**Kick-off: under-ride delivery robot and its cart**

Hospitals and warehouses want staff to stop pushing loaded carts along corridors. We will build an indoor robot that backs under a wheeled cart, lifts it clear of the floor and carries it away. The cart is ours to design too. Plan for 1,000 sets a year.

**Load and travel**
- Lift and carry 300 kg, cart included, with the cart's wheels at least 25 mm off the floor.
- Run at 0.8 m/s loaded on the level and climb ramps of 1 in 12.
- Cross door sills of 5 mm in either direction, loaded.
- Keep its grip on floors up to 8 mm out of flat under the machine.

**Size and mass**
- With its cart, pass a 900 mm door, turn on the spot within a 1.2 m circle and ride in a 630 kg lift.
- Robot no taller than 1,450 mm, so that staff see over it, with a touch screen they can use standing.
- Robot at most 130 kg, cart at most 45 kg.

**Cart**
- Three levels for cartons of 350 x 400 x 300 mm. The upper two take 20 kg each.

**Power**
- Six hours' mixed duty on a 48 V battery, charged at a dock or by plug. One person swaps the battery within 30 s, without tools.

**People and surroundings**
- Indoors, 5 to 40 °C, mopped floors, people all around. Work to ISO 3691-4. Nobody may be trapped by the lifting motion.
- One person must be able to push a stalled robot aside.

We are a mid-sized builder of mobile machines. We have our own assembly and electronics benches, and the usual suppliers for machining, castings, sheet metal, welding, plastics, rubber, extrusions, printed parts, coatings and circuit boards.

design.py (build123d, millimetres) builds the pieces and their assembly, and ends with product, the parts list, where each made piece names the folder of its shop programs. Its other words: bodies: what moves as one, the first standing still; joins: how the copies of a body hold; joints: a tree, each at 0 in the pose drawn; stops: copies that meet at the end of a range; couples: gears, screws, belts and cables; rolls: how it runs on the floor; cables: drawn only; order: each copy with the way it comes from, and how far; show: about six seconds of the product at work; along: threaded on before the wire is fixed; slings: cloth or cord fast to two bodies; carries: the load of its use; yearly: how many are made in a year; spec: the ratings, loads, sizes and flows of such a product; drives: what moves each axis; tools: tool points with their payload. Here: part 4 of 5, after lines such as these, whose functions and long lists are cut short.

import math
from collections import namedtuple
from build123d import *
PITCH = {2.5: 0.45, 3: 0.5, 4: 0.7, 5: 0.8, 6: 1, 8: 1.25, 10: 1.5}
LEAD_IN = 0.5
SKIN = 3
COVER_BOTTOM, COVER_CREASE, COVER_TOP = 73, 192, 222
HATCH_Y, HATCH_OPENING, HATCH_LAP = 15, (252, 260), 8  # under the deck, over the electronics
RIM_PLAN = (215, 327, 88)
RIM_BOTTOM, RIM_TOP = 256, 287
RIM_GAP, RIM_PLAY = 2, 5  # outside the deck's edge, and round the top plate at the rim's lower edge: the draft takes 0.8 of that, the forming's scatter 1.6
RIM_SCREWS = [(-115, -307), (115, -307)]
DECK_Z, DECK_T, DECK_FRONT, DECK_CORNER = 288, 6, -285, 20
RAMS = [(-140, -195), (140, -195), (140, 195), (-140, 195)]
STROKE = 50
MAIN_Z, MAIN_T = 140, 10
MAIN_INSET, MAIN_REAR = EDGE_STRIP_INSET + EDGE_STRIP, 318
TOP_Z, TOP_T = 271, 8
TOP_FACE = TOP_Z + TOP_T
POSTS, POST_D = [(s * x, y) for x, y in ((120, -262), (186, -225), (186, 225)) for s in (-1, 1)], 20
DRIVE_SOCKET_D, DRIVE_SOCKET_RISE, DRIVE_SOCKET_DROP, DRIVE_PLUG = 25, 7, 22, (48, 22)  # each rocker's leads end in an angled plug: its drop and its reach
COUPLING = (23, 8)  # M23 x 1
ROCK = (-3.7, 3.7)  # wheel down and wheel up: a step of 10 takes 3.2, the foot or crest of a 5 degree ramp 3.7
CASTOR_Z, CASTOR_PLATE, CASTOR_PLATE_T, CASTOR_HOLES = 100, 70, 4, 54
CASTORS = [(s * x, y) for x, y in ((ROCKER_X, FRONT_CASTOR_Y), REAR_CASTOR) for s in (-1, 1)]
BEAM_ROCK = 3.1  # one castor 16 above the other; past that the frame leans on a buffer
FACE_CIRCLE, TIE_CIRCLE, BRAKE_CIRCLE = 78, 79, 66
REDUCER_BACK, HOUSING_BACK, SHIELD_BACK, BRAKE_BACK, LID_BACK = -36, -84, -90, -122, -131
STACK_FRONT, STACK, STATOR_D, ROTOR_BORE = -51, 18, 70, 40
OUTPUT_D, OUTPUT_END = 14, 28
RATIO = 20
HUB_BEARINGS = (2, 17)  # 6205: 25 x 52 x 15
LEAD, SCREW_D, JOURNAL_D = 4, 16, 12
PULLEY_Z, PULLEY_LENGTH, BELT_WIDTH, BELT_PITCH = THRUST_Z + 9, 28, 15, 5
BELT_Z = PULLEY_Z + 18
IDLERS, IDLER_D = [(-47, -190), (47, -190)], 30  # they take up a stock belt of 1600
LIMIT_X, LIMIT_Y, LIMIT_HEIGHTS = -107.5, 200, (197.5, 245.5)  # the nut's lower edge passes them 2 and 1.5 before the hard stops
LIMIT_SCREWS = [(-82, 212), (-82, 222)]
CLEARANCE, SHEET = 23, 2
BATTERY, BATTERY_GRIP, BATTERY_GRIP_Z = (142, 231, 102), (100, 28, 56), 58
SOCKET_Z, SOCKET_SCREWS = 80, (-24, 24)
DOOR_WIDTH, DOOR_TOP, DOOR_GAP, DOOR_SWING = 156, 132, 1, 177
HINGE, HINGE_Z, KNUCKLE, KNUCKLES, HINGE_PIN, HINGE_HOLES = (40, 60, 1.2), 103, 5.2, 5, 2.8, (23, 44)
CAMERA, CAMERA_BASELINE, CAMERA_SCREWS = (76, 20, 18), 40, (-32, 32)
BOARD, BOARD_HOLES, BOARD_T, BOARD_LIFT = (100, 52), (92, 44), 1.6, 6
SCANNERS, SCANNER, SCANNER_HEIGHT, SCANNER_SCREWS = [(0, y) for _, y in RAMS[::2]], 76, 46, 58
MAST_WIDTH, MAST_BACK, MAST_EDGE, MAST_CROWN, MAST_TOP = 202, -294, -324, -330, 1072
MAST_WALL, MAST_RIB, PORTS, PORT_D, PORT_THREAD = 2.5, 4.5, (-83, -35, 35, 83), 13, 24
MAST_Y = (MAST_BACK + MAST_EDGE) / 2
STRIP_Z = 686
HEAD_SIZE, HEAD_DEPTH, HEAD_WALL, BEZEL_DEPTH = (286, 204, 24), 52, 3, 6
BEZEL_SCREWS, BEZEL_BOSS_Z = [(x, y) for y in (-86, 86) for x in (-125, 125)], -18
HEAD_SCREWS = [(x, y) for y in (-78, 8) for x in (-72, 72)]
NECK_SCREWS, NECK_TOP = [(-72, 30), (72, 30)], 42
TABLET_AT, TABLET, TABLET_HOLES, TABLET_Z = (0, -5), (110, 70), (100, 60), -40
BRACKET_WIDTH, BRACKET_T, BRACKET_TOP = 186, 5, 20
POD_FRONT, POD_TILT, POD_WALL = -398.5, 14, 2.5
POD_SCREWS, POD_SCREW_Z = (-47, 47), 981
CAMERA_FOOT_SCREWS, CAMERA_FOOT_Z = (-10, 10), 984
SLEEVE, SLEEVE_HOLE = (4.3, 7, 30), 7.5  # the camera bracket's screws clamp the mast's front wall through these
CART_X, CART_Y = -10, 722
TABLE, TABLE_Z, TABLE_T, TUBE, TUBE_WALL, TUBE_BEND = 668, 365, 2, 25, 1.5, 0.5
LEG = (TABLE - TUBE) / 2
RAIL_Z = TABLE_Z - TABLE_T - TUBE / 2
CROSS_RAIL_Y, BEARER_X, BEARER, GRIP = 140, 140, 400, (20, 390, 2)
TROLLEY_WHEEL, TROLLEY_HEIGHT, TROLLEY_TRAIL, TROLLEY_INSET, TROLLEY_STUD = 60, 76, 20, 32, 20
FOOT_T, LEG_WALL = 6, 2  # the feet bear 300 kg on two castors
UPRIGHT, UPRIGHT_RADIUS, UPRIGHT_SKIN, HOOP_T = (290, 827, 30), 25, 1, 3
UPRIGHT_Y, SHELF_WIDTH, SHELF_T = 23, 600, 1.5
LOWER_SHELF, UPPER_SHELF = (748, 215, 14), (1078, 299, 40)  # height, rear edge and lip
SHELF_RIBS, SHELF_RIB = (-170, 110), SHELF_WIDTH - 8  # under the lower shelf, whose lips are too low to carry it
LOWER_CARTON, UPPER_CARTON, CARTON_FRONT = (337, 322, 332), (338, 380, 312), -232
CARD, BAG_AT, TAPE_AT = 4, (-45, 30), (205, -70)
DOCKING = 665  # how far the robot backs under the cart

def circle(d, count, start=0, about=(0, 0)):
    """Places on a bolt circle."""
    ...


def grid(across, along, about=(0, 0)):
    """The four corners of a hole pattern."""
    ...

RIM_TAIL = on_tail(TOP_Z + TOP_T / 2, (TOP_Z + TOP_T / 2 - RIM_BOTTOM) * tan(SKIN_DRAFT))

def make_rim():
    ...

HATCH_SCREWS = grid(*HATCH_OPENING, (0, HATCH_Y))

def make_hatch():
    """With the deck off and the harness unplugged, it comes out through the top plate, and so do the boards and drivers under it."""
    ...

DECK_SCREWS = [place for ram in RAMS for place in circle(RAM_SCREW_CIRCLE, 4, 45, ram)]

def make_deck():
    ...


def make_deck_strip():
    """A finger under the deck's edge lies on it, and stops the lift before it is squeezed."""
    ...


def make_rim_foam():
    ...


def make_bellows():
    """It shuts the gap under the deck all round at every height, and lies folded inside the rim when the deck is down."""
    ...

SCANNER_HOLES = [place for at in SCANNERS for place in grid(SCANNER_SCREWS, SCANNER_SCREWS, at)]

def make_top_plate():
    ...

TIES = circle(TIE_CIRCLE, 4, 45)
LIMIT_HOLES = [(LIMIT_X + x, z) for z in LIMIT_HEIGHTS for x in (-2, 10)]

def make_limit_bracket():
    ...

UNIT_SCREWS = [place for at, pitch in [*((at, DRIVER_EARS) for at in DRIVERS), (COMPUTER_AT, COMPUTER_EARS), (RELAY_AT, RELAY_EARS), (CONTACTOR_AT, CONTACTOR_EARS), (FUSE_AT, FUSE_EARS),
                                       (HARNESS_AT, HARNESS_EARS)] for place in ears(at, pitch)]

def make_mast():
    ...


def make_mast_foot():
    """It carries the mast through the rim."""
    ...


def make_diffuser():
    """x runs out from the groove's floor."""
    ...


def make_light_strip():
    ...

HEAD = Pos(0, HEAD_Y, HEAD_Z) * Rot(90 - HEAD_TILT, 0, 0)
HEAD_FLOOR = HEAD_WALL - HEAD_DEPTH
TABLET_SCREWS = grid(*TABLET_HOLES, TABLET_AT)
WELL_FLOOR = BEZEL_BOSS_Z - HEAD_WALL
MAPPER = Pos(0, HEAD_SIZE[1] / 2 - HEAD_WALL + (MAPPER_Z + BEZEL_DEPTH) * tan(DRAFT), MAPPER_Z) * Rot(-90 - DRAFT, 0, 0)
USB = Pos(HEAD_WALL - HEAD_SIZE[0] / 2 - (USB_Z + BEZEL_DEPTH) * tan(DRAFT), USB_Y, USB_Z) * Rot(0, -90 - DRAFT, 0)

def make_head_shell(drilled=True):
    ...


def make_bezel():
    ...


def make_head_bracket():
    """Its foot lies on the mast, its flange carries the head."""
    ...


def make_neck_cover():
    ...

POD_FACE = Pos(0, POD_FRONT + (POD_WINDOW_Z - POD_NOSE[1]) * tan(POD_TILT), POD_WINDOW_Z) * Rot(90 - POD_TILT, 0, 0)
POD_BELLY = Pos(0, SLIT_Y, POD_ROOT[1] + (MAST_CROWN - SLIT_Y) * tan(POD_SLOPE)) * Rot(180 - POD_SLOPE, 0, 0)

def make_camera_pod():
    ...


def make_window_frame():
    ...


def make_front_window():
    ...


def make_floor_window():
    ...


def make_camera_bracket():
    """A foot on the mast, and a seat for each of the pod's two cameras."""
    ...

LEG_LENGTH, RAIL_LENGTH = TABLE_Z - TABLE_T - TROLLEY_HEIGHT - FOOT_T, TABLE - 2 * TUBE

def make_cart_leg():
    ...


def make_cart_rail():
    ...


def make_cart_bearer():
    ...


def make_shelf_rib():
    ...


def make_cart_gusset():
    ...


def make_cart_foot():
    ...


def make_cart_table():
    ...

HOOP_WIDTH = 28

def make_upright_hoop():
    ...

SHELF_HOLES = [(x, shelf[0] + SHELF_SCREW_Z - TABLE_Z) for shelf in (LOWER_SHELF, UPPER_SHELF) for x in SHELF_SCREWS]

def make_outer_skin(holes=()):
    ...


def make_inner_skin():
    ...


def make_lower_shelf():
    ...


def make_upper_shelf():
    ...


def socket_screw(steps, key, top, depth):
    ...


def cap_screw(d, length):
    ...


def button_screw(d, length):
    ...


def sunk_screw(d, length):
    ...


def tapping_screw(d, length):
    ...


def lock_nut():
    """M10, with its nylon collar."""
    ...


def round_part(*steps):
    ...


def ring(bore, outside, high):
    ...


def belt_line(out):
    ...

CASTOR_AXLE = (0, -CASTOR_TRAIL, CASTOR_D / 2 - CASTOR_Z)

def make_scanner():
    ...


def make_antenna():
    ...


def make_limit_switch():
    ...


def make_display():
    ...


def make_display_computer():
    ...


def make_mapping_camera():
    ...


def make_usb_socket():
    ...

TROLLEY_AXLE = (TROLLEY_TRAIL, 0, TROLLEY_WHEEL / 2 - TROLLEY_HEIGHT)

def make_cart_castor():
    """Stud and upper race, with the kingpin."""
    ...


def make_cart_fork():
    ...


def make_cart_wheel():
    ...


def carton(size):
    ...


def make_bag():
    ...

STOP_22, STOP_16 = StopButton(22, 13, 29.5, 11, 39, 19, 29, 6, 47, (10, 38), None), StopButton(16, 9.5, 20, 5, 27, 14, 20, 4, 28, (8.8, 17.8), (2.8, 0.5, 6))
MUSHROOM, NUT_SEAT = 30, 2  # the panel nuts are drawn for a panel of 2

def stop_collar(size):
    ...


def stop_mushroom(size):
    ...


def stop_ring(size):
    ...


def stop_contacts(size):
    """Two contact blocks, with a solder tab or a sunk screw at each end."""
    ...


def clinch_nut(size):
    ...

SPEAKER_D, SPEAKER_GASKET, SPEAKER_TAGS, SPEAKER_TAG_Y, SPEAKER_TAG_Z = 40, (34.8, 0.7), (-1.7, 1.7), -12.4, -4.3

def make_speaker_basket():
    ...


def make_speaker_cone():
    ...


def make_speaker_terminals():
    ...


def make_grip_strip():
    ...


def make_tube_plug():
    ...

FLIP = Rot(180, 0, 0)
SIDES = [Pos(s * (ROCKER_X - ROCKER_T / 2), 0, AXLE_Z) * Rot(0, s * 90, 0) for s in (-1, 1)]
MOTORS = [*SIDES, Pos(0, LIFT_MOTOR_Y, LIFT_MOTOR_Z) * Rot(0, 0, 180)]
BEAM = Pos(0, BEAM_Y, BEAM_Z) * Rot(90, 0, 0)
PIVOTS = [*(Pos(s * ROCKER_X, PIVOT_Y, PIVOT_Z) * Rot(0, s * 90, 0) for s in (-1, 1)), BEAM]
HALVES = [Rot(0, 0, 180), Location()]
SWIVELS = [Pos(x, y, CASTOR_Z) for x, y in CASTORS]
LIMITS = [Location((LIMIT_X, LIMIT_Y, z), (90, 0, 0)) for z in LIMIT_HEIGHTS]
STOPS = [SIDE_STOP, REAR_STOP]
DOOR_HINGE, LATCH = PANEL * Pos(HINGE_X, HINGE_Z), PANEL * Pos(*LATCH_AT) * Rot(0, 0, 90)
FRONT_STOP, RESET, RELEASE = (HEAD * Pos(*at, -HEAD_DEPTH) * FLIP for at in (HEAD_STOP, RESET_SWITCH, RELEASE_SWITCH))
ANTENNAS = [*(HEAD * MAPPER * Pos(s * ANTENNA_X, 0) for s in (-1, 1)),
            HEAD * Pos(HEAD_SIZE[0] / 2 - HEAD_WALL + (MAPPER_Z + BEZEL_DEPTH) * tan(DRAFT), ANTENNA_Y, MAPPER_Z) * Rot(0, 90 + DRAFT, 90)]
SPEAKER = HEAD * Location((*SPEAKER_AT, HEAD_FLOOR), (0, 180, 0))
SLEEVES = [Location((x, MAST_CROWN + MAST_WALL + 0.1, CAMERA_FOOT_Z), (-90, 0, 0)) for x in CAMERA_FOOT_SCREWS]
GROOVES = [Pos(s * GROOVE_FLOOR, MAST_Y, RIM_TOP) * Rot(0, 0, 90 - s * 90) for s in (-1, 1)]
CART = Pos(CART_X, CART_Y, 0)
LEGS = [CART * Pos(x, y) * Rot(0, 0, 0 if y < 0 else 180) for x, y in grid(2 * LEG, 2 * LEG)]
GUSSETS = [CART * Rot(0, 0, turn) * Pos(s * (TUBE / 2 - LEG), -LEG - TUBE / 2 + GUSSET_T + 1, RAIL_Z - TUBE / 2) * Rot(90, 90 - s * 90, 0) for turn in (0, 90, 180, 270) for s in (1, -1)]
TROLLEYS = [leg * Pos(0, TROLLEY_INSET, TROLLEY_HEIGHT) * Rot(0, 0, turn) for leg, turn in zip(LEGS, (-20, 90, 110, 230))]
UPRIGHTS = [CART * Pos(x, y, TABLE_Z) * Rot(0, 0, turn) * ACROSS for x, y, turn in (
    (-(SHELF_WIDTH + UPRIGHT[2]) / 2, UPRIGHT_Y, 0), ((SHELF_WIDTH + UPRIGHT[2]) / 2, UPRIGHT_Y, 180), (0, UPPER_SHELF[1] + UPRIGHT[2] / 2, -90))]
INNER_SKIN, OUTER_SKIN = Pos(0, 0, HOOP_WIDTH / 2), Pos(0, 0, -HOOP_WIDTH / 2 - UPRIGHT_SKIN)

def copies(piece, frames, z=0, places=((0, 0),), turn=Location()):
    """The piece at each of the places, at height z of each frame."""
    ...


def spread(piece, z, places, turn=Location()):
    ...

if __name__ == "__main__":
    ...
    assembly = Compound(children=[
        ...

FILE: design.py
        Pos(0, HATCH_Y, COVER_TOP + SHEET) * make_hatch(),  # Hatch-1
        *spread(button_screw(4, 6), COVER_TOP + 2 * SHEET, HATCH_SCREWS),  # Hatch screw
        Pos(0, 0, TOP_Z) * make_top_plate(),  # Top plate-1
        *spread(sunk_screw(8, 20), TOP_FACE, POSTS),  # Post top screw
        *spread(make_scanner(), TOP_Z, SCANNERS),  # Laser scanner
        *spread(sunk_screw(4, 16), TOP_FACE, SCANNER_HOLES),  # Scanner screw
        Location() * make_limit_bracket(),  # Limit bracket-1
        *spread(cap_screw(4, 8), TOP_Z - SHEET, LIMIT_SCREWS, FLIP),  # Limit bracket screw
        *copies(make_limit_switch(), LIMITS),  # Limit switch
        *copies(clinch_nut(3), LIMITS, -SHEET, [(x - LIMIT_X, 0) for x, _ in LIMIT_HOLES[:2]], FLIP),  # Limit switch nut
        *copies(button_screw(3, 16), LIMITS, 10, [(x - LIMIT_X, 0) for x, _ in LIMIT_HOLES[:2]]),  # Limit switch screw
        Location() * make_rim(),  # Rim-1
        *spread(ring(3.2, 8, RIM_TOP - SKIN - TOP_FACE), TOP_FACE, RIM_SCREWS),  # Rim spacer
        *spread(sunk_screw(3, 16), RIM_TOP, RIM_SCREWS),  # Rim screw
        *copies(socket_screw([(0, -16), (4, -16, LEAD_IN), (4, 0, 0.3), (0, 0)], 2, 0, 2.5), RIM_TAIL),  # Rim tail screw
        *copies(make_rim_foam(), HALVES, TOP_Z, [(RIM_PLAN[0] - SKIN - RIM_PLAY, 0)]),  # Rim foam
        Pos(0, 0, TOP_FACE) * make_deck_strip(),  # Deck strip-1
        Pos(0, 0, TOP_FACE) * make_bellows(),  # Bellows-1
        Pos(0, 0, DECK_Z) * make_deck(),  # Deck-1
        *spread(sunk_screw(5, 12), DECK_Z + DECK_T, DECK_SCREWS),  # Deck screw
        Pos(0, MAST_Y, TOP_FACE) * make_mast_foot(),  # Mast foot-1
        Pos(0, 0, RIM_TOP) * make_mast(),  # Mast-1
        *spread(cap_screw(8, 35), TOP_Z, [(x, MAST_Y) for x in PORTS], FLIP),  # Mast screw
        *copies(make_light_strip(), GROOVES, STRIP_Z - RIM_TOP, turn=Rot(0, 90, 180)),  # Light strip
        *copies(make_diffuser(), GROOVES),  # Diffuser
        Location() * make_camera_bracket(),  # Camera bracket-1
        *spread(clinch_nut(4), CAMERA_FOOT_Z, [(x, MAST_CROWN - SHEET) for x in CAMERA_FOOT_SCREWS], Rot(90, 0, 0)),  # Camera bracket nut
        *copies(ring(*SLEEVE), SLEEVES),  # Mast sleeve
        *copies(cap_screw(4, 40), SLEEVES, SLEEVE[2]),  # Camera bracket screw
        Location() * make_camera_pod(),  # Camera pod-1
        *copies(tapping_screw(4.2, 45), [Location((x, MAST_BACK, POD_SCREW_Z), (-90, 0, 0)) for x in POD_SCREWS]),  # Pod screw
        POD_FACE * make_window_frame(),  # Window frame-1
        POD_FACE * make_front_window(),  # Front window-1
        POD_BELLY * Pos(0, 0, -POD_WALL) * make_floor_window(),  # Floor window-1
        Location() * make_head_bracket(),  # Head bracket-1
        *spread(button_screw(8, 20), MAST_TOP + BRACKET_T, [(x, MAST_Y) for x in PORTS]),  # Head bracket screw
        HEAD * make_head_shell(),  # Head shell-1
        *copies(button_screw(5, 8), [HEAD], HEAD_FLOOR, HEAD_SCREWS),  # Head screw
        HEAD * make_neck_cover(),  # Neck cover-1
        *copies(tapping_screw(2.9, 9.5), [HEAD], HEAD_FLOOR, NECK_SCREWS),  # Neck screw
        HEAD * Pos(*TABLET_AT, TABLET_Z) * make_display_computer(),  # Display computer-1
        *copies(tapping_screw(2.9, 9.5), [HEAD], TABLET_Z + BOARD_T, TABLET_SCREWS),  # Computer screw
        SPEAKER * make_speaker_basket(),  # Speaker-1
        SPEAKER * make_speaker_cone(),  # Speaker cone-1
        SPEAKER * round_part((SPEAKER_GASKET[0], 0), (SPEAKER_D, 0), (SPEAKER_D, -SPEAKER_GASKET[1]), (SPEAKER_GASKET[0], -SPEAKER_GASKET[1])),  # Speaker gasket-1
        SPEAKER * make_speaker_terminals(),  # Speaker terminals-1
        HEAD * MAPPER * make_mapping_camera(),  # Mapping camera-1
        HEAD * USB * make_usb_socket(),  # USB socket-1
        *copies(make_antenna(), ANTENNAS),  # Antenna
        FRONT_STOP * stop_collar(STOP_16),  # Head stop collar-1
        FRONT_STOP * stop_mushroom(STOP_16),  # Head stop mushroom-1
        FRONT_STOP * Pos(0, 0, NUT_SEAT - HEAD_WALL) * stop_ring(STOP_16),  # Head stop ring-1
        FRONT_STOP * stop_contacts(STOP_16),  # Head stop contacts-1
        HEAD * make_bezel(),  # Bezel-1
        *copies(round_part((3, -4), (4, -4), (4, 0), (3, 0)), [HEAD], BEZEL_BOSS_Z, BEZEL_SCREWS, FLIP),  # Bezel insert
        *copies(cap_screw(3, 8), [HEAD], WELL_FLOOR, BEZEL_SCREWS, FLIP),  # Bezel screw
        HEAD * make_display(),  # Display-1
        *copies(make_cart_leg(), LEGS, TABLE_Z - TABLE_T - LEG_LENGTH / 2),  # Cart leg
        *copies(make_cart_rail(), [CART * Pos(0, y, RAIL_Z) * Rot(0, 90, 0) for y in (-LEG, LEG, -CROSS_RAIL_Y, CROSS_RAIL_Y)] + [CART * Pos(x, 0, RAIL_Z) * Rot(90, 0, 0) for x in (-LEG, LEG)]),  # Cart rail
        *copies(make_cart_bearer(), [CART], RAIL_Z - TUBE, [(-BEARER_X, 0), (BEARER_X, 0)], Rot(90, 0, 0)),  # Cart bearer
        *copies(make_tube_plug(), [CART * Pos(x, 0, RAIL_Z - TUBE) * Rot(turn, 0, 0) for turn in (90, -90) for x in (-BEARER_X, BEARER_X)], BEARER / 2),  # Bearer plug
        *copies(make_grip_strip(), [CART], RAIL_Z - 1.5 * TUBE, [(-BEARER_X, 0), (BEARER_X, 0)]),  # Grip strip
        *copies(make_cart_gusset(), GUSSETS),  # Cart gusset
        *copies(make_cart_foot(), LEGS, TROLLEY_HEIGHT),  # Cart foot
        *copies(make_cart_castor(), TROLLEYS),  # Cart castor
        *copies(make_cart_fork(), TROLLEYS),  # Cart fork
        *copies(make_cart_wheel(), [at * Location(TROLLEY_AXLE, (90, 0, 0)) for at in TROLLEYS]),  # Cart wheel
        *copies(lock_nut(), TROLLEYS, FOOT_T),  # Cart castor nut
        CART * Pos(0, 0, TABLE_Z - TABLE_T) * make_cart_table(),  # Cart table-1
        *copies(make_upright_hoop(), UPRIGHTS),  # Upright hoop
        *copies(make_inner_skin(), [at * INNER_SKIN for at in UPRIGHTS[:2]]),  # Inner skin
        *copies(make_outer_skin(), [at * OUTER_SKIN for at in UPRIGHTS] + [UPRIGHTS[2] * INNER_SKIN]),  # Outer skin
        CART * Pos(0, 0, LOWER_SHELF[0]) * make_lower_shelf(),  # Lower shelf-1
        *copies(make_shelf_rib(), [CART], LOWER_SHELF[0] - TUBE / 2, [(0, y) for y in SHELF_RIBS], Rot(0, 90, 0)),  # Shelf rib
        *copies(make_tube_plug(), [CART * Pos(0, y, LOWER_SHELF[0] - TUBE / 2) * Rot(0, turn, 0) for turn in (90, -90) for y in SHELF_RIBS], SHELF_RIB / 2),  # Rib plug
        CART * Pos(0, 0, UPPER_SHELF[0]) * make_upper_shelf(),  # Upper shelf-1
        *copies(clinch_nut(5), UPRIGHTS[:2], HOOP_WIDTH / 2, SHELF_HOLES, FLIP),  # Shelf nut
        *copies(button_screw(5, 6), UPRIGHTS[:2], UPRIGHT[2] / 2 + SHELF_T, SHELF_HOLES),  # Shelf screw
        CART * Pos(6, CARTON_FRONT, TABLE_Z) * carton(LOWER_CARTON),  # Lower carton-1
        CART * Pos(0, CARTON_FRONT, LOWER_SHELF[0] + SHELF_T) * carton(UPPER_CARTON),  # Upper carton-1
        CART * Pos(*BAG_AT, UPPER_SHELF[0] + SHELF_T) * make_bag(),  # Bag-1
        CART * Pos(*TAPE_AT, UPPER_SHELF[0] + SHELF_T) * ring(76, 104, 48),  # Tape roll-1
    ])


# The product

def one(name, k=0):
    return f"{name}-{k + 1}"


def some(name, count, k=0):
    """The k-th set of that many copies."""
    return [one(name, k * count + i) for i in range(count)]


def each(names, k=0):
    return [one(name, k) for name in names.split(", ")]


def thread(male, d, start, end, pitch=None):
    return {"male": male, "d": d, "pitch": pitch or PITCH[d], "from": list(start), "to": list(end)}


def made(material, finish, **more):
    return {"material": material, "finish": finish, **more}


def bought(name, material, finish, grams, **more):
    return {"bought": name, "material": material, "finish": finish, "grams": grams, **more}


def standard(name, **more):
    return {"bought": name, **more}


STEEL, SHEET_STEEL, FREE_STEEL, SHAFT_STEEL, ALLOY = "mild steel S235", "steel DC01", "free-cutting steel 11SMnPb30", "steel C45", "aluminium 6061-T6"
WHITE, WHITE_PAINT, BLACK_PAINT, GREY_PAINT = "#f2f2ef plastic", "#f2f2ef paint", "#1b1b1c paint", "#4a4d52 paint"
MOTOR = "frameless torque motor 70 x 18, bore 40, 48 V, 1.25 N m, Hall sensors"
REDUCER = "planetary reducer 92 x 36, two stages, 20:1, 40 N m, keyed shaft 14"
BRAKE = "spring-applied brake 1.5 N m, 24 V, bore 10, 76 x 32"
CASTOR = "twin-wheel castor 70, polyurethane, plate 70 x 70, 150 kg"
TROLLEY = "swivel castor 60 x 22, M10 x 20, brake, 100 kg"
THRUST = "thrust ball bearing 51101, 12 x 26 x 9"
IDLER = "smooth idler pulley 30 x 18, bore 10, two ball bearings"
STOP = "emergency stop button 22 mm, 30 mm head, twist release, 2 NC"
SMALL_STOP = "emergency stop button 16 mm, 30 mm head, twist release, 2 NC"
SERVO = "servo driver 48 V 15 A, 30 A peak, CAN, with 24 V logic input, torque-off inputs, safely limited speed, brake output with its own 24 V input and holding voltage, braking clamp and its plugs"
FANLESS = "fanless computer 24 V 18 W, with its plugs"
MODULAR = "modular rectangular connector, keyed and latching, with supply, signal, network and USB inserts, 50 V 5 A"
HYBRID = "hybrid motor connector M23, 60 V 20 A, IP67: panel socket with nut, and angled plug"
SAFETY_BUMPER = "safety bumper 26 x 40, 228 long, foam on an aluminium rail, overtravel 24, four-wire, 24 V"
CHARGER = "GX aviation connector, 16 mm panel socket, 2 pins, 125 V, 7 A"
LOUDSPEAKER = "small loudspeaker 40 x 5.5, 8 ohm, 1 W"
SWITCH_STRIP = "safety switch strip 8 x 10, self-adhesive, four-wire, 24 V"
BUTT_HINGE = "butt hinge 60 x 40 x 1.2"
TURN_BUTTON = "turn button 32 with friction spring and quarter-turn detent, on a stud M5 x 12"
BELT_TEETH = round(belt_line(0).length / BELT_PITCH)

MADE = {
    "Main plate": made(STEEL, GREY_PAINT), "Pivot lug": made(STEEL, GREY_PAINT), "Beam cheek": made(STEEL, GREY_PAINT), "Rear beam": made(STEEL, GREY_PAINT), "Castor pad": made(STEEL, GREY_PAINT),
    "Post": made(FREE_STEEL, "blackened steel"), "Cover pillar": made(FREE_STEEL, "zinc steel"), "Top plate": made(STEEL, BLACK_PAINT), "Wheel arch": made("ABS", "#141414 plastic"),
    "Rocker plate": made(STEEL, GREY_PAINT), "Rocker boss": made(STEEL, GREY_PAINT), "Rocker pad": made(STEEL, GREY_PAINT), "Pivot pin": made(SHAFT_STEEL, "steel"),
    "Motor housing": made(ALLOY, "aluminium"), "End shield": made(SHAFT_STEEL, "steel"), "Rotor shaft": made("stainless steel 303", "steel"), "Rotor hub": made(ALLOY, "aluminium"),
    "Encoder lid": made(ALLOY, "aluminium"), "Encoder board": made("FR4", "green"), "Brake boot": made("rubber EPDM", "black rubber"),
    "Hub": made(ALLOY, "aluminium"), "Axle": made(SHAFT_STEEL, "blackened steel"), "Wheel core": made(ALLOY, BLACK_PAINT), "Tread": made("TPU", "black rubber"),
    "Bearing block": made(ALLOY, "aluminium"), "Block spacer": made(FREE_STEEL, "steel"),
    "Lift screw": made(SHAFT_STEEL, "steel"), "Lift nut": made("phosphor bronze", "bronze"), "Stop washer": made(STEEL, "zinc steel"),
    "Ram": made(SHAFT_STEEL, "blackened steel"), "Ram head": made(FREE_STEEL, "blackened steel"), "Ram guide": made(ALLOY, BLACK_PAINT), "Ram guard": made("PVC", "#141414 plastic"),
    "Lift motor plate": made(STEEL, "zinc steel"), "Idler pin": made(FREE_STEEL, "steel"), "Limit bracket": made(SHEET_STEEL, BLACK_PAINT),
    "Deck": made(STEEL, "#3a3a3c paint"),
    "Battery tray": made(SHEET_STEEL, BLACK_PAINT), "Battery door": made(SHEET_STEEL, WHITE_PAINT), "Rear panel": made(STEEL, WHITE_PAINT),
    "Electronics tray": made("aluminium 5052-H32", "aluminium"), "Power board": made("FR4", "green"), "Motion board": made("FR4", "green"),
    "Lower cover": made("ABS", WHITE), "Slot liner": made(SHEET_STEEL, "#0c0c0c paint"), "Hatch": made(SHEET_STEEL, "#0c0c0c paint"), "Rim": made("ABS", WHITE),
    "Mast": made("aluminium 6063-T6", WHITE_PAINT), "Mast foot": made(STEEL, "zinc steel"), "Diffuser": made("PC", "#9dbcff clear"), "Light strip": made("FR4", "white"),
    "Camera bracket": made(SHEET_STEEL, BLACK_PAINT), "Camera pod": made("ABS", WHITE), "Window frame": made("acrylic", "#2e2e2e plastic"),
    "Front window": made("acrylic", "#050505 plastic"), "Floor window": made("acrylic", "#50545c plastic"),
    "Head bracket": made(STEEL, WHITE_PAINT), "Head shell": made("ABS", WHITE), "Neck cover": made("ABS", WHITE), "Bezel": made("ABS", WHITE),
    **{name: made(STEEL, BLACK_PAINT) for name in ("Cart leg", "Cart rail", "Cart bearer", "Cart gusset", "Upright hoop", "Shelf rib")}, "Cart foot": made("structural steel S355", BLACK_PAINT),
    **{name: made(SHEET_STEEL, BLACK_PAINT) for name in ("Cart table", "Inner skin", "Outer skin", "Lower shelf", "Upper shelf")},
    "Beam bridge": made(STEEL, GREY_PAINT),
}

# Screws in metal that turn, or that the drives and the floor shake, are set with medium threadlocker
SCREWS = {
    "Post foot screw": "ISO10642 M8x25", "Post top screw": "ISO10642 M8x20", "Pillar screw": "ISO4762 M4x20", "Castor bolt": "ISO4017 M8x12", "Tie screw": "ISO4762 M4x65",
    "Encoder screw": "ISO4762 M2.5x5", "Brake screw": "ISO4762 M4x50", "Hub screw": "ISO4762 M6x30", "Wheel screw": "ISO4762 M6x14", "Block screw": "ISO4762 M5x16",
    "Stop screw": "ISO7380 M5x12", "Guide screw": "ISO7380 M5x16", "Lift motor screw": "ISO7380 M6x16", "Lift plate screw": "ISO4762 M6x30", "Pulley set screw": "ISO4026 M5x8",
    "Idler screw": "ISO4762 M6x35", "Tray screw": "ISO4762 M5x10", "Socket screw": "ISO10642 M3x8", "Panel screw": "ISO7380 M5x16", "Camera screw": "ISO7380 M3x8",
    "Electronics tray screw": "ISO7380 M5x16", "Unit screw": "ISO4762 M4x8", "Board screw": "ISO7380 M3x12", "Cover screw": "ISO7380 M4x12", "Scanner screw": "ISO10642 M4x16",
    "Limit bracket screw": "ISO4762 M4x8", "Limit switch screw": "ISO7380 M3x16", "Rim screw": "ISO10642 M3x16", "Deck screw": "ISO10642 M5x12", "Mast screw": "ISO4762 M8x35",
    "Camera bracket screw": "ISO4762 M4x40", "Pod screw": "TAPPING 4.2x45", "Head bracket screw": "ISO7380 M8x20", "Head screw": "ISO7380 M5x8", "Neck screw": "TAPPING 2.9x9.5",
    "Computer screw": "TAPPING 2.9x9.5", "Bezel insert": "INSERT M3x4", "Bezel screw": "ISO4762 M3x8", "Cart castor nut": "ISO7040 M10", "Shelf screw": "ISO7380 M5x6",
    "Encoder magnet": "MAGNET 6x3", "Motor bearing inner": "BEARING 6000", "Motor bearing outer": "BEARING 6000", "Hub bearing inner": "BEARING 6205", "Hub bearing outer": "BEARING 6205",
    "Block bearing inner": "BEARING 6001", "Block bearing outer": "BEARING 6001", "Unit nut": "CLINCH M4", "Board nut": "CLINCH M3", "Hatch screw": "ISO7380 M4x6",
    "Hatch nut": "CLINCH M4", "Limit switch nut": "CLINCH M3", "Camera bracket nut": "CLINCH M4", "Shelf nut": "CLINCH M5",
    "Arch screw": "ISO7380 M4x8", "Latch nut": "CLINCH M5", "Hinge screw": "ISO7380 M3x5", "Rim tail screw": "ISO4026 M4x16", "Door pad": "FOOT 10x3",
}

UNITS = {
    "Buffer": bought("rubber buffer 25 x 20, 70 Shore A, one stud M6 x 10", "rubber", "black rubber", 21, threads=[thread(True, 6, (0, 0, 0), (0, 0, 10))]),
    "Beam buffer": bought("rubber buffer 25 x 22, 70 Shore A, one stud M6 x 10", "rubber", "black rubber", 22, threads=[thread(True, 6, (0, 0, 0), (0, 0, 10))]),
    "Pivot bush": bought("flanged composite bush 20 x 23 x 16.5, flange 30", "bronze and PTFE on steel", "bronze", 16),
    "Pivot circlip": bought("shaft circlip DIN 471 20 x 1.2, groove 19 x 1.3", "spring steel", "blackened steel", 1.3, flexible=True),
    "Axle circlip": bought("shaft circlip DIN 471 25 x 1.2, groove 23.9 x 1.3", "spring steel", "blackened steel", 1.8, flexible=True),
    "Screw circlip": bought("shaft circlip DIN 471 12 x 1, groove 11.5 x 1.1", "spring steel", "blackened steel", 0.5, flexible=True),
    "Hub circlip": bought("bore circlip DIN 472 52 x 2, groove 55 x 2.15", "spring steel", "blackened steel", 8.8, flexible=True),
    "Hub seal": bought("rotary shaft seal 35 x 52 x 7, type A, nbr", "rubber", "black rubber", 18),
    "Castor plate": bought(CASTOR, "steel", "zinc steel", 330), "Castor fork": bought(CASTOR, "steel", "#6b6d6c paint", 420),
    "Castor hubs": bought(CASTOR, "PA6", "#8e9296 plastic", 170), "Castor tyres": bought(CASTOR, "polyurethane", "#666762 plastic", 70),
    "Stator": bought(MOTOR, "laminated silicon steel", "steel", 161), "Windings": bought(MOTOR, "copper, potted", "copper", 113), "Rotor": bought(MOTOR, "steel ring with neodymium magnets", "nickel", 113),
    "Reducer case": bought(REDUCER, "steel", "blackened steel", 1100, threads=[thread(False, 6, (x, y, 0), (x, y, -15)) for x, y in circle(FACE_CIRCLE, 6, 30)]
                           + [thread(False, 4, (x, y, REDUCER_BACK), (x, y, REDUCER_BACK + 14)) for x, y in TIES]),
    "Reducer sun": bought(REDUCER, "hardened steel", "steel", 42), "Reducer output": bought(REDUCER, "hardened steel", "steel", 320),
    "Brake": bought(BRAKE, STEEL, "zinc steel", 471), "Brake plate": bought(BRAKE, STEEL, "nitrided grey steel", 126),
    "Brake disc": bought(BRAKE, "steel hub, aluminium disc with linings", "black linings", 53), "Brake leads": bought(BRAKE, "copper wire in silicone", "red silicone", 0.27),
    "Brake key": bought("parallel key DIN6885 A 3 x 3 x 10, steel C45", SHAFT_STEEL, "steel", 0.7), "Pulley key": bought("parallel key DIN6885 A 4 x 4 x 20, steel C45", SHAFT_STEEL, "steel", 2.4),
    "Thrust seat": bought(THRUST, "bearing steel 100Cr6", "ground steel", 8.1), "Thrust washer": bought(THRUST, "bearing steel 100Cr6", "ground steel", 8.4),
    "Thrust balls": bought(THRUST, "bearing steel 100Cr6 balls in a pressed steel cage", "bright steel", 5.5),
    "Screw pulley": bought("timing pulley 5MGT, 24 teeth, 15 mm belt, bore 12, keyway", "aluminium 6061", "aluminium", 59),
    "Motor pulley": bought("timing pulley 5MGT, 30 teeth, 15 mm belt, bore 14, keyway", "aluminium 6061", "aluminium", 98, threads=[thread(False, 5, (0, OUTPUT_D / 2, 4), (0, 18, 4))]),
    "Belt": bought(f"high-torque timing belt 5MGT (GT3), 15 wide, working pull 540 N, endless, {BELT_TEETH * BELT_PITCH} long, {BELT_TEETH} teeth", "rubber", "black rubber", 80, flexible=True),
    "Idler race": bought(IDLER, "bearing steel 100Cr6", "steel", 19), "Idler roller": bought(IDLER, "bearing steel 100Cr6", "steel", 45),
    "Idler washer": bought("large washer ISO7093 M6, 18 x 1.6", "steel", "zinc steel", 2.8), "Lift plate washer": bought("heavy washer DIN 7349 M6, 17 x 3", "steel", "zinc steel", 4.6),
    "Wave washer": bought("wave spring washer for bearing 6000, 25.6 x 21.4 x 0.3, 40 N", "spring steel", "bright steel", 0.365, flexible=True),
    "Lead sleeve": bought("silicone cable sleeve 10 x 8 x 12", "silicone", "black rubber", 0.4), "Mast sleeve": bought("spacer sleeve 7 x 4.3 x 30", "aluminium", "aluminium", 1.9),
    "Guide bush": bought("wrapped composite bush 30 x 34 x 20", "bronze and PTFE on steel", "bronze", 31),
    "Lift spacer": bought("spacer sleeve 16 x 6.6 x 10", "steel", "zinc steel", 13), "Tray spacer": bought("spacer sleeve 10 x 5.3 x 4", "aluminium", "aluminium", 0.6),
    "Board spacer": bought("nylon spacer sleeve 6 x 3.2 x 6", "PA6", "white plastic", 0.2), "Grommet": bought("push-in rubber grommet for a 30 mm hole, 30 x 24, 2 mm panel", "rubber", "black rubber", 3.9, flexible=True),
    "Battery": bought("lithium-ion battery pack 48 V 15 Ah, 13 cells in series, with protection board, CAN, fuse and thermistor", "cells in an aluminium case", "#26467a paint", 5000),
    "Battery socket": bought("blind-mate battery connector 60 V 50 A, with signal pins, flanged", "PBT-GF30 V0", "black plastic", 30, threads=[thread(False, 3, (x, 0, 0), (x, 0, 6)) for x in SOCKET_SCREWS]),
    "Hinge fixed leaf": bought(BUTT_HINGE, "stainless steel", "steel", 17), "Hinge moving leaf": bought(BUTT_HINGE, "stainless steel", "steel", 12),
    "Latch stud": bought(TURN_BUTTON, "stainless steel", "steel", 5, threads=[thread(True, 5, (0, 0, 0), (0, 0, -12))]), "Door latch": bought(TURN_BUTTON, "PA6-GF30", "black plastic", 2.2),
    "Nose strip": bought(f"{SWITCH_STRIP}, 860 long", "rubber", "black rubber", 60), "Tail strip": bought(f"{SWITCH_STRIP}, 300 long", "rubber", "black rubber", 21),
    "Deck strip": bought(f"{SWITCH_STRIP}, made up as a frame 1900 long", "rubber", "black rubber", 135),
    "Bumper rail": bought(SAFETY_BUMPER, "aluminium", "aluminium", 47), "Bumper cushion": bought(SAFETY_BUMPER, "polyurethane foam", "black rubber", 55),
    "Rim foam": bought("self-adhesive EPDM foam strip 8 x 6, cut to 400", "EPDM foam", "black rubber", 3),
    "Bellows": bought("lift-table bellows, coated fabric 0.6, 9 shut and 75 open, with self-adhesive hook-and-loop flanges", "fabric", "#0c0c0c paint", 140, flexible=True),
    "Rim spacer": bought("nylon spacer sleeve 8 x 3.2 x 5", "PA6", "white plastic", 0.25),
    "Stop collar": bought(STOP, "pa6", "yellow plastic", 14, threads=[thread(True, 22, (0, 0, -13), (0, 0, -0.5), 1.5)]), "Stop mushroom": bought(STOP, "pa6", "red plastic", 9),
    "Stop ring": bought(STOP, "pa6", "grey plastic", 4, threads=[thread(False, 22, (0, 0, -8), (0, 0, -2), 1.5)]), "Stop contacts": bought(STOP, "pa6", "grey plastic", 28),
    "Head stop collar": bought(SMALL_STOP, "pa6", "yellow plastic", 5, threads=[thread(True, 16, (0, 0, -9.5), (0, 0, -0.5), 1)]), "Head stop mushroom": bought(SMALL_STOP, "pa6", "red plastic", 6),
    "Head stop ring": bought(SMALL_STOP, "pa6", "grey plastic", 1.5, threads=[thread(False, 16, (0, 0, -5.9), (0, 0, -2), 1)]), "Head stop contacts": bought(SMALL_STOP, "pa6", "grey plastic", 5),
    "Power switch": bought("latching push switch 16 mm, 60 V 3 A", "stainless steel", "steel", 16, threads=[thread(True, 16, (0, 0, -14), (0, 0, 0), 1)]),
    **{name: bought("momentary push button 16 mm, flush, spring return, 2 NO, 24 V 1 A", "stainless steel", "steel", 16, threads=[thread(True, 16, (0, 0, -14), (0, 0, 0), 1)])
       for name in ("Reset switch", "Release switch")},
    "Switch nut": bought("panel nut M16 x 1", "brass", "nickel", 3, threads=[thread(False, 16, (0, 0, 0), (0, 0, 3), 1)]),
    "Charge socket": bought(CHARGER, "zinc alloy, nickel plated", "nickel", 11.7, threads=[thread(True, 16, (0, 0, 0), (0, 0, 11.5), 1)]),
    "Charge socket nut": bought(CHARGER, "brass, nickel plated", "nickel", 1.4, threads=[thread(False, 16, (0, 0, 2), (0, 0, 4), 1)]),
    "Charge contact": bought("docking contact 60 V 10 A, plated copper in an insulating bush M12 x 1", "copper in PA6", "nickel", 22, threads=[thread(True, 12, (0, 0, -14), (0, 0, 0), 1)]),
    "Contact nut": bought("panel nut M12 x 1", "PA6", "black plastic", 1, threads=[thread(False, 12, (0, 0, 0), (0, 0, 3), 1)]),
    "Stereo camera": bought("stereo depth camera, USB, 5 V 2 W", "aluminium", "black", 55, threads=[thread(False, 3, (x, 0, 0), (x, 0, CAMERA[2])) for x in CAMERA_SCREWS]),
    "Servo driver": bought(SERVO, "aluminium", "black anodised aluminium", 240), "Driver power plug": bought(SERVO, "PA6 V0", "green plastic", 4),
    "Driver signal plug": bought(SERVO, "PA6 V0", "green plastic", 1.5), "Driver brake plug": bought(SERVO, "PA6 V0", "red plastic", 1.4),
    "Driver logic plug": bought(SERVO, "PA6 V0", "black plastic", 1.4),
    "Harness socket": bought(MODULAR, "PA6 V0", "black plastic", 85), "Harness plug": bought(MODULAR, "PA6 V0", "black plastic", 70),
    "Drive socket": bought(HYBRID, "zinc alloy, nickel plated", "nickel", 45, threads=[thread(True, DRIVE_SOCKET_D, (0, 0, 0), (0, 0, DRIVE_SOCKET_RISE), 1.5),
                           thread(True, COUPLING[0], (0, 0, -DRIVE_SOCKET_DROP), (0, 0, -10), 1)]),
    "Drive socket nut": bought(HYBRID, "brass, nickel plated", "nickel", 9, threads=[thread(False, DRIVE_SOCKET_D, (0, 0, 0), (0, 0, 4), 1.5)]),
    "Drive plug": bought(HYBRID, "zinc alloy, nickel plated", "nickel", 110, threads=[thread(False, COUPLING[0], (0, 0, 0), (0, 0, COUPLING[1]), 1)]),
    "Navigation computer": bought(FANLESS, "aluminium", "dark grey paint", 620), "Computer plug": bought(FANLESS, "PA6 V0", "black plastic", 1.5),
    "Computer scanner plug": bought(FANLESS, "PA6 V0", "grey plastic", 1.5), "Computer supply plug": bought(FANLESS, "PA6 V0", "red plastic", 1.4),
    "Camera plug": bought("USB type C plug, moulded on its lead", "PVC", "black plastic", 3), "Rear camera plug": bought("angled USB type C plug, moulded on its lead", "PVC", "black plastic", 3),
    "Safety relay": bought("configurable two-channel safety relay: 20 inputs, monitored reset, muting, field switching, delayed outputs, one 2 A contact, CAN, 24 V 3 W", "PA6 V0", "yellow plastic", 220),
    "Contactor": bought("DC contactor 60 V 50 A, coil 24 V 3 W, with precharge", "PA6 V0", "black plastic", 150),

    "Main fuse": bought("bolt-down fuse 58 V 40 A in its holder", "PA6 V0", "red plastic", 45),
    "Nose sensor": bought("ultrasonic distance sensor, two transducers, 5 V 0.1 W", "ABS", "#202020 plastic", 14),
    "Laser scanner": bought("laser scanner 360 degrees, 25 m, with two switched field outputs and field-select inputs, 12 V 3 W", "PC", "#0c0c0c plastic", 190, threads=[thread(False, 4, (x, y, 0), (x, y, -9)) for x, y in grid(SCANNER_SCREWS, SCANNER_SCREWS)]),
    "Limit switch": bought("inductive limit switch 30 x 10 x 10, 12 V 0.1 W, range 4 mm on all metals", "PBT", "black plastic", 8),
    "Display": bought("touch display 10.1 inch, 1280 x 800, with cover glass, 12 V 4 W", "glass", "#060607 plastic", 620),
    "Display computer": bought("single-board computer for the display, with wireless LAN, 4G and long-range radio, 12 V 7 W", "FR4", "green", 90),
    "Antenna": bought("self-adhesive wideband film antenna 96 x 21, 700 to 6000 MHz, on a coaxial lead with U.FL plug", "polyimide", "black plastic", 1.5),
    "Speaker": bought(LOUDSPEAKER, "zinc steel", "zinc steel", 10.3), "Speaker cone": bought(LOUDSPEAKER, "paper or polyester film", "black", 0.32, flexible=True),
    "Speaker gasket": bought(LOUDSPEAKER, "grey board", "grey", 0.18), "Speaker terminals": bought(LOUDSPEAKER, "epoxy board with solder pads", "green", 0.074),
    "Mapping camera": bought("wide-angle camera module, USB, 5 V 1 W", "ABS", "black plastic", 12),
    "USB socket": bought("USB type A socket on a lead", "PVC", "black plastic", 7),
    "Cart castor": bought(TROLLEY, "steel", "zinc steel", 45, threads=[thread(True, 10, (0, 0, 0), (0, 0, TROLLEY_STUD))]),
    "Cart fork": bought(TROLLEY, "steel", "zinc steel", 125), "Cart wheel": bought(TROLLEY, "polyurethane", "#5c5c56 plastic", 55),
    **{name: bought("ribbed end plug for square tube 25 x 25 x 1.5", "LDPE", "black plastic", 3) for name in ("Bearer plug", "Rib plug")},
    "Grip strip": bought("self-adhesive rubber strip 20 x 2, cut to 390", "rubber", "black rubber", 20),
    "Lower carton": bought("carton", "card", "#b98f68 paint", 900, prop=True), "Upper carton": bought("long carton", "card", "#b98f68 paint", 950, prop=True),
    "Bag": bought("tool bag", "fabric", "#1d1d1e paint", 900, prop=True), "Tape roll": bought("roll of packing tape", "PP", "#d2a03c plastic", 150, prop=True),
}
BLACK_SCREWS = ("Deck screw", "Hatch screw", "Wheel screw", "Rim screw")
PIECES = {
    **{name: {"folder": name.lower().replace(" ", "_"), **piece} for name, piece in MADE.items()},
    **{name: standard(size, finish="blackened steel") if name in BLACK_SCREWS else standard(size) for name, size in SCREWS.items()},
    **UNITS,
}

HANDS, AXES, CORNERS = ("left", "right"), ("left", "right", "lift"), ("front left", "front right", "rear left", "rear right")
X, Y, Z = Vector(1, 0, 0), Vector(0, 1, 0), Vector(0, 0, 1)


def way(frame, local=Z):
    """A direction of that frame."""
    return (frame * Pos(local)).position - frame.position


def motor_case(k):
    return each("Motor housing, Stator, Windings, End shield, Reducer case, Brake, Brake plate, Brake leads, Encoder board, Encoder lid, Wave washer, Lead sleeve, Brake boot", k) + some("Motor bearing outer", 2, k) \
        + some("Tie screw", 4, k) + some("Encoder screw", 2, k) + some("Brake screw", 3, k)


CART_PARTS = [*some("Cart leg", 4), *some("Cart rail", 6), *some("Cart bearer", 2), *some("Bearer plug", 4), *some("Cart gusset", 8), *some("Cart foot", 4), *some("Cart castor", 4),
              *some("Cart castor nut", 4), *some("Upright hoop", 3), *some("Inner skin", 2), *some("Outer skin", 4), *some("Shelf screw", 8), *some("Shelf nut", 8), *some("Grip strip", 2),
              *some("Shelf rib", 2), *some("Rib plug", 4), *each("Cart table, Lower shelf, Upper shelf, Lower carton, Upper carton, Bag, Tape roll")]
BODIES = {
    "frame": ["Main plate-1"],
    **{f"{hand} rocker": each("Rocker plate, Rocker boss, Rocker pad, Hub, Hub circlip, Hub seal", k) + some("Pivot bush", 2, k) + some("Hub bearing outer", 2, k) + some("Hub screw", 6, k)
       + motor_case(k) + [one("Castor plate", k)] + some("Castor bolt", 4, k) for k, hand in enumerate(HANDS)},
    "rear beam": ["Rear beam-1", "Rocker boss-3", *some("Pivot bush", 2, 2), *some("Castor pad", 2), *some("Castor plate", 2, 1), *some("Castor bolt", 8, 1)],
    **{f"{hand} wheel": each("Axle, Axle circlip, Wheel core, Tread, Reducer output", k) + some("Hub bearing inner", 2, k) + some("Wheel screw", 6, k) for k, hand in enumerate(HANDS)},
    **{f"{axis} rotor": each("Rotor shaft, Rotor hub, Rotor, Reducer sun, Brake key, Brake disc, Encoder magnet", k) + some("Motor bearing inner", 2, k) for k, axis in enumerate(AXES)},
    **{f"{corner} swivel": [one("Castor fork", k)] for k, corner in enumerate(CORNERS)},
    **{f"{corner} castor": each("Castor hubs, Castor tyres", k) for k, corner in enumerate(CORNERS)},
    # a thrust bearing's balls go round at half the screw's speed
    **{f"screw {k + 1}": each("Lift screw, Pulley key, Screw pulley, Screw circlip, Thrust washer, Thrust balls, Block spacer, Stop washer, Stop screw", k) + some("Block bearing inner", 2, k) for k in range(4)},
    "lift pulley": ["Motor pulley-1", "Pulley set screw-1", "Reducer output-3"],
    **{f"idler {k + 1}": [one("Idler roller", k)] for k in range(2)},
    "deck": ["Deck-1", *some("Deck screw", 16), *some("Ram", 4), *some("Ram head", 4), *some("Lift nut", 4)],
    "latch": ["Door latch-1"],
    "door": ["Battery door-1", "Hinge moving leaf-1", *some("Door pad", 2), *some("Hinge screw", 4)[::2]],
    "battery": ["Battery-1"],
    "cart": CART_PARTS,
    **{f"cart {part} {k + 1}": [one(f"Cart {part}", k)] for part in ("fork", "wheel") for k in range(4)},
}


def hinge(name, on, at, axis, **more):
    return {"name": name, "type": "hinge", "on": on, "moves": name, "at": list(at), "axis": list(axis), **more}


CARRIERS = ("left rocker", "right rocker", "rear beam", "rear beam")
JOINTS = [
    *[hinge(f"{hand} rocker", "frame", PIVOTS[k].position, X, range=list(ROCK), holds_by="load") for k, hand in enumerate(HANDS)],  # the floor sets them
    hinge("rear beam", "frame", BEAM.position, Y, range=[-BEAM_ROCK, BEAM_ROCK], holds_by="load"),
    *[hinge(f"{hand} wheel", f"{hand} rocker", (SIDES[k] * Pos(0, 0, HUB_BEARINGS[1])).position, X) for k, hand in enumerate(HANDS)],
    *[hinge(f"{axis} rotor", on, (MOTORS[k] * Pos(0, 0, STACK_FRONT)).position, along) for k, (axis, on, along) in enumerate(zip(AXES, ("left rocker", "right rocker", "frame"), (X, X, Z)))],
    *[hinge(f"{corner} swivel", CARRIERS[k], (*CASTORS[k], CASTOR_Z - 15), Z) for k, corner in enumerate(CORNERS)],
    *[hinge(f"{corner} castor", f"{corner} swivel", SWIVELS[k].position + Vector(CASTOR_AXLE), X) for k, corner in enumerate(CORNERS)],
    {"name": "lift", "type": "slide", "on": "frame", "moves": "deck", "at": [*RAMS[0], TOP_Z], "axis": list(Z), "range": [0, STROKE]},
    *[hinge(f"screw {k + 1}", "frame", (*ram, MAIN_Z), Z) for k, ram in enumerate(RAMS)],
    hinge("lift pulley", "frame", MOTORS[2].position, Z),
    *[hinge(f"idler {k + 1}", "frame", (*at, BELT_Z), Z) for k, at in enumerate(IDLERS)],
    hinge("latch", "frame", LATCH.position, Y, holds_by=["Door latch-1", "Latch stud-1"]),
    hinge("door", "frame", (DOOR_HINGE * Pos(0, 0, KNUCKLE / 2)).position, Z, range=[0, DOOR_SWING], after={"latch": 90}, holds_by="hand"),
    {"name": "battery", "type": "slide", "on": "frame", "moves": "battery", "at": [0, MAIN_REAR - BATTERY[1] / 2, CLEARANCE + SHEET], "axis": list(Y), "range": [0, BATTERY[1]],
     "after": {"latch": 90, "door": 150}, "comes_out": True},
    # The cart is on no slide: it stands on the floor while the robot backs under it and the deck rises its first 17, and only then lies on the deck
    {"name": "cart", "type": "slide", "on": "deck", "moves": "cart", "at": [CART_X, CART_Y, RAIL_Z], "axis": list(-Y), "range": [0, DOCKING], "loose": True},
    *[hinge(f"cart fork {k + 1}", "cart", (at * Pos(0, 0, -6)).position, Z) for k, at in enumerate(TROLLEYS)],
    *[hinge(f"cart wheel {k + 1}", f"cart fork {k + 1}", (at * Pos(TROLLEY_AXLE)).position, way(at, Y)) for k, at in enumerate(TROLLEYS)],
]
# Power flows against these couples: from each rotor through its reducer, and in the lift on through the one belt to all four screws and their nuts
COUPLES = [
    *[{"follows": f"{hand} rotor", "drive": f"{hand} wheel", "ratio": RATIO, "between": each("Reducer sun, Reducer output", k), "unit": True} for k, hand in enumerate(HANDS)],
    *[{"follows": f"screw {k + 1}", "drive": "lift", "ratio": -360 / LEAD, "between": each("Lift screw, Lift nut", k)} for k in range(4)],
    {"follows": "lift pulley", "drive": "screw 1", "between": ["Motor pulley-1", "Screw pulley-1"], "belt": "Belt-1"},
    {"follows": "lift rotor", "drive": "lift pulley", "ratio": RATIO, "between": each("Reducer sun, Reducer output", 2), "unit": True},
    *[{"follows": f"idler {k + 1}", "drive": "lift pulley", "between": [one("Idler roller", k), "Motor pulley-1"], "belt": "Belt-1", "crossed": True} for k in range(2)],
]
STOPS_MET = [
    *[{"joint": f"{hand} rocker", "at": ROCK[0], "between": [one("Rocker pad", k), one("Buffer", 2 * k)]} for k, hand in enumerate(HANDS)],
    *[{"joint": f"{hand} rocker", "at": ROCK[1], "between": [one("Rocker plate", k), one("Buffer", 2 * k + 1)]} for k, hand in enumerate(HANDS)],
    *[{"joint": "rear beam", "at": s * BEAM_ROCK, "between": each("Castor pad, Beam buffer", k)} for k, s in enumerate((1, -1))],
    {"joint": "door", "at": 0, "between": ["Battery door-1", "Battery tray-1"]}, {"joint": "door", "at": DOOR_SWING, "between": some("Hinge screw", 2)},
    {"joint": "battery", "at": 0, "between": ["Battery-1", "Battery socket-1"]},
    # the encoder and the limit switches end the lift's stroke; these stops, on all four rams, lie 0.5 and 1 beyond it
    {"joint": "lift", "at": 0, "between": ["Ram head-1", "Ram guide-1"]}, {"joint": "lift", "at": STROKE, "between": ["Lift nut-1", "Stop washer-1"]},
]


def joined(how, pieces, to):
    return [[piece, to, how] for piece in pieces]


RAILS_AT_LEG = ((1, 5), (1, 6), (2, 5), (2, 6))
GUSSET_LEGS = (1, 2, 2, 4, 4, 3, 3, 1)
JOINS = [
    *joined("weld", some("Pivot lug", 4) + some("Beam cheek", 2), "Main plate-1"),  # MAG fillets
    *joined("weld", some("Beam cheek", 2), "Beam bridge-1"),
    *joined("weld", ["Rocker boss-3", *some("Castor pad", 2)], "Rear beam-1"),
    *[join for k in range(3) for join in [*joined("press", some("Pivot bush", 2, k), one("Rocker boss", k)), each("Pivot circlip, Pivot pin", k) + ["snap"]]],
    *[join for k in range(2) for join in [
        *joined("weld", each("Rocker boss, Rocker pad", k), one("Rocker plate", k)),
        each("Hub seal, Hub", k) + ["press"], *joined("press", some("Hub bearing inner", 2, k), one("Axle", k)),
        each("Tread, Wheel core", k) + ["overmould"]]],
    *[join for k in range(3) for join in [
        each("Stator, Motor housing", k) + ["glue"], each("Rotor, Rotor hub", k) + ["glue"], each("Lead sleeve, Motor housing", k) + ["glue"], each("Brake boot, Brake", k) + ["press"],
        each("Encoder magnet, Rotor shaft", k) + ["glue"],  # it is magnetised across its diameter
        *joined("press", some("Motor bearing inner", 2, k) + [one("Rotor hub", k)], one("Rotor shaft", k)),
        [one("Motor bearing outer", 2 * k), one("Motor housing", k), "press"]]],
    *[join for k in range(4) for join in [
        *joined("press", some("Block bearing inner", 2, k) + [one("Thrust washer", k)], one("Lift screw", k)),
        *joined("glue", some("Block bearing outer", 2, k), one("Bearing block", k)),  # bearing-fit compound, which leaves them their play
        each("Lift nut, Ram", k) + ["press"], each("Guide bush, Ram guide", k) + ["press"], each("Ram guard, Ram guide", k) + ["glue"]]],
    *joined("glue", ["Nose strip-1", *some("Tail strip", 2)], "Main plate-1"), *joined("glue", some("Door pad", 2), "Battery door-1"), ["Bumper cushion-1", "Bumper rail-1", "glue"],
    *[["Bellows-1", plate, "glue"] for plate in each("Top plate, Deck")], *joined("glue", ["Deck strip-1", *some("Rim foam", 2)], "Top plate-1"),
    *[each("Idler race, Idler pin", k) + ["press"] for k in range(2)],
    *joined("glue", some("Light strip", 2), "Mast-1"),  # thermal tape
    *joined("glue", each("Window frame, Front window, Floor window"), "Camera pod-1"),
    *joined("glue", each("Speaker gasket, Mapping camera, USB socket") + some("Antenna", 3), "Head shell-1"),
    *joined("press", some("Bezel insert", 4), "Bezel-1"),  # they are melted in
    ["Display-1", "Bezel-1", "glue"],  # foam tape
    *joined("press", some("Hatch nut", 4), "Slot liner-1"), *joined("press", some("Limit switch nut", 4), "Limit bracket-1"), *joined("press", some("Camera bracket nut", 2), "Camera bracket-1"),
    *[join for k in range(2) for join in [*joined("press", some("Shelf nut", 4, k), one("Inner skin", k)), each("Grip strip, Cart bearer", k) + ["glue"]]],
    ["Nose sensor-1", "Lower cover-1", "glue"], ["Latch nut-1", "Rear panel-1", "press"], *joined("press", some("Unit nut", len(UNIT_SCREWS)) + some("Board nut", 8), "Electronics tray-1"),
    *[[f"Cart rail-{rail}", one("Cart leg", k), "weld"] for k, rails in enumerate(RAILS_AT_LEG) for rail in rails],
    *[[f"Cart rail-{cross}", f"Cart rail-{side}", "weld"] for cross in (3, 4) for side in (5, 6)],
    *[[bearer, f"Cart rail-{cross}", "weld"] for bearer in some("Cart bearer", 2) for cross in (3, 4)],
    *[[one(cap, k), one(tube, k % 2), "press"] for cap, tube in (("Bearer plug", "Cart bearer"), ("Rib plug", "Shelf rib")) for k in range(4)],
    *[[one("Cart gusset", k), f"Cart leg-{leg}", "weld"] for k, leg in enumerate(GUSSET_LEGS)],
    *[each("Cart foot, Cart leg", k) + ["weld"] for k in range(4)],
    *joined("weld", some("Cart rail", 6) + some("Upright hoop", 3) + some("Inner skin", 2) + some("Outer skin", 4), "Cart table-1"),
    *[[skin, one("Upright hoop", k), "weld"] for k, inner in enumerate(("Inner skin-1", "Inner skin-2", "Outer skin-4")) for skin in (inner, one("Outer skin", k))],  # TIG stitches
    *joined("weld", some("Shelf rib", 2), "Lower shelf-1"),  # TIG stitches
    ["Lower carton-1", "Cart table-1", "rests"], ["Upper carton-1", "Lower shelf-1", "rests"], *joined("rests", each("Bag, Tape roll"), "Upper shelf-1"),
]


def put(pieces, start=None, travel=60):
    step = {"put": [pieces] if isinstance(pieces, str) else pieces}
    return step if start is None else {**step, "from": list(start), "travel": travel}


def lead(pieces, *moves):
    """Pieces that come in round a corner."""
    return {"put": pieces, "path": [list(move) for move in moves]}


def group(name, *steps):
    return {"group": name, "steps": list(steps)}


def bearing(name, k):
    return each(f"{name} inner, {name} outer", k)


def gearmotor(k):
    out, name = way(MOTORS[k]), AXES[k]
    return [
        group(f"{name} rotor", put(one("Rotor shaft", k)), put(one("Rotor hub", k), -out, 90), put(one("Rotor", k), -out, 90), put(one("Encoder magnet", k), -out, 10),
              put(bearing("Motor bearing", 2 * k + 1), -out)),
        group(f"{name} shield", put(one("End shield", k)), put(one("Wave washer", k), out, 20)),
        group(f"{name} encoder", put(one("Encoder lid", k)), put(one("Encoder board", k), out, 20), put(some("Encoder screw", 2, k), out, 20)),
        group(f"{name} gearmotor", put(one("Motor housing", k)), put(bearing("Motor bearing", 2 * k), -out), put(each("Stator, Windings", k), -out), put(one("Lead sleeve", k), way(MOTORS[k], -Y), 20),
              put(f"@{name} rotor", -out, 90), put(f"@{name} shield", -out), put(each("Reducer case, Reducer sun, Reducer output", k), out, 40), put(some("Tie screw", 4, k), -out, 110),
              put(one("Brake key", k), way(MOTORS[k], Y)), put(each("Brake, Brake plate, Brake disc, Brake leads", k), -out), put(f"@{name} encoder", -out, 20), put(some("Brake screw", 3, k), -out),
              put(one("Brake boot", k), -out)),
    ]


def castor(k):
    bolts = some("Castor bolt", 4, k)
    return [put(each("Castor plate, Castor fork, Castor hubs, Castor tyres", k), -Z, 120), *[lead(bolts[i::2], -12.5 * Z, s * 20 * X, -100 * Z) for i, s in enumerate((-1, 1))]]


def rocker(k):
    out, hand = way(SIDES[k]), HANDS[k]
    return [
        group(f"{hand} hub", put(one("Hub", k)), put(bearing("Hub bearing", 2 * k), out), put(bearing("Hub bearing", 2 * k + 1), out), put(one("Hub circlip", k), out, 30),
              put(one("Hub seal", k), out, 20), put(one("Axle", k), out), put(one("Axle circlip", k), -out, 10)),
        group(f"{hand} wheel", put(one("Wheel core", k)), {"put": [one("Tread", k)], "in_place": "poured"}),
        group(f"{hand} rocker", put(one("Rocker plate", k)), put(one("Rocker boss", k), out), put(one("Rocker pad", k), -Y), put(one("Pivot bush", 2 * k), out, 30), put(one("Pivot bush", 2 * k + 1), -out, 30),
              *castor(k), put(f"@{hand} hub", out), put(f"@{hand} gearmotor", -out), put(some("Hub screw", 6, k), out), put(f"@{hand} wheel", out), put(some("Wheel screw", 6, k), out, 20)),
    ]


def column(k):
    return [
        group(f"screw {k + 1}", put(one("Lift screw", k)), put(one("Pulley key", k), X, 20), put(one("Screw pulley", k), -Z, 80), put(each("Thrust seat, Thrust balls, Thrust washer", k), -Z),
              put(one("Bearing block", k), -Z), put(bearing("Block bearing", 2 * k + 1), -Z, 40), put(one("Block spacer", k), -Z, 40), put(bearing("Block bearing", 2 * k), -Z, 30),
              put(one("Screw circlip", k), -Z, 20)),
        group(f"ram {k + 1}", put(one("Ram", k)), put(one("Ram head", k), -Z, 100), put(one("Lift nut", k), -Z, 40)),
        group(f"guide {k + 1}", put(one("Ram guide", k)), put(one("Guide bush", k), Z, 40), put(one("Ram guard", k), -Z, 20)),
    ]


def groups(name):
    return [f"@{name} {k + 1}" for k in range(4)]


def stop_button(k):
    out = way(STOPS[k])
    return [put(each("Stop collar, Stop mushroom", k), out, 30), put(one("Stop ring", k), -out, 30), put(one("Stop contacts", k), -out, 30)]


FACING = way(HEAD)
ORDER = [
    *gearmotor(0), *gearmotor(1), *gearmotor(2), *rocker(0), *rocker(1), *[step for k in range(4) for step in column(k)],
    group("lift drive", put("@lift gearmotor"), put("Motor pulley-1", Z, 40), put("Pulley set screw-1", -Y), put("Lift motor plate-1", Z), put(some("Lift motor screw", 6), Z, 40)),
    *[group(f"idler {k + 1}", put(one("Idler pin", k)), put(each("Idler race, Idler roller", k), Z)) for k in range(2)],
    group("rear beam", put("Rear beam-1"), put("Rocker boss-3", Y), put(some("Castor pad", 2), -Z), put("Pivot bush-5", -Y, 30), put("Pivot bush-6", Y, 30), *castor(2), *castor(3)),
    group("battery bay", put("Battery tray-1"), put("Battery socket-1", -Y, 30), put(some("Socket screw", 2), Y, 30)),
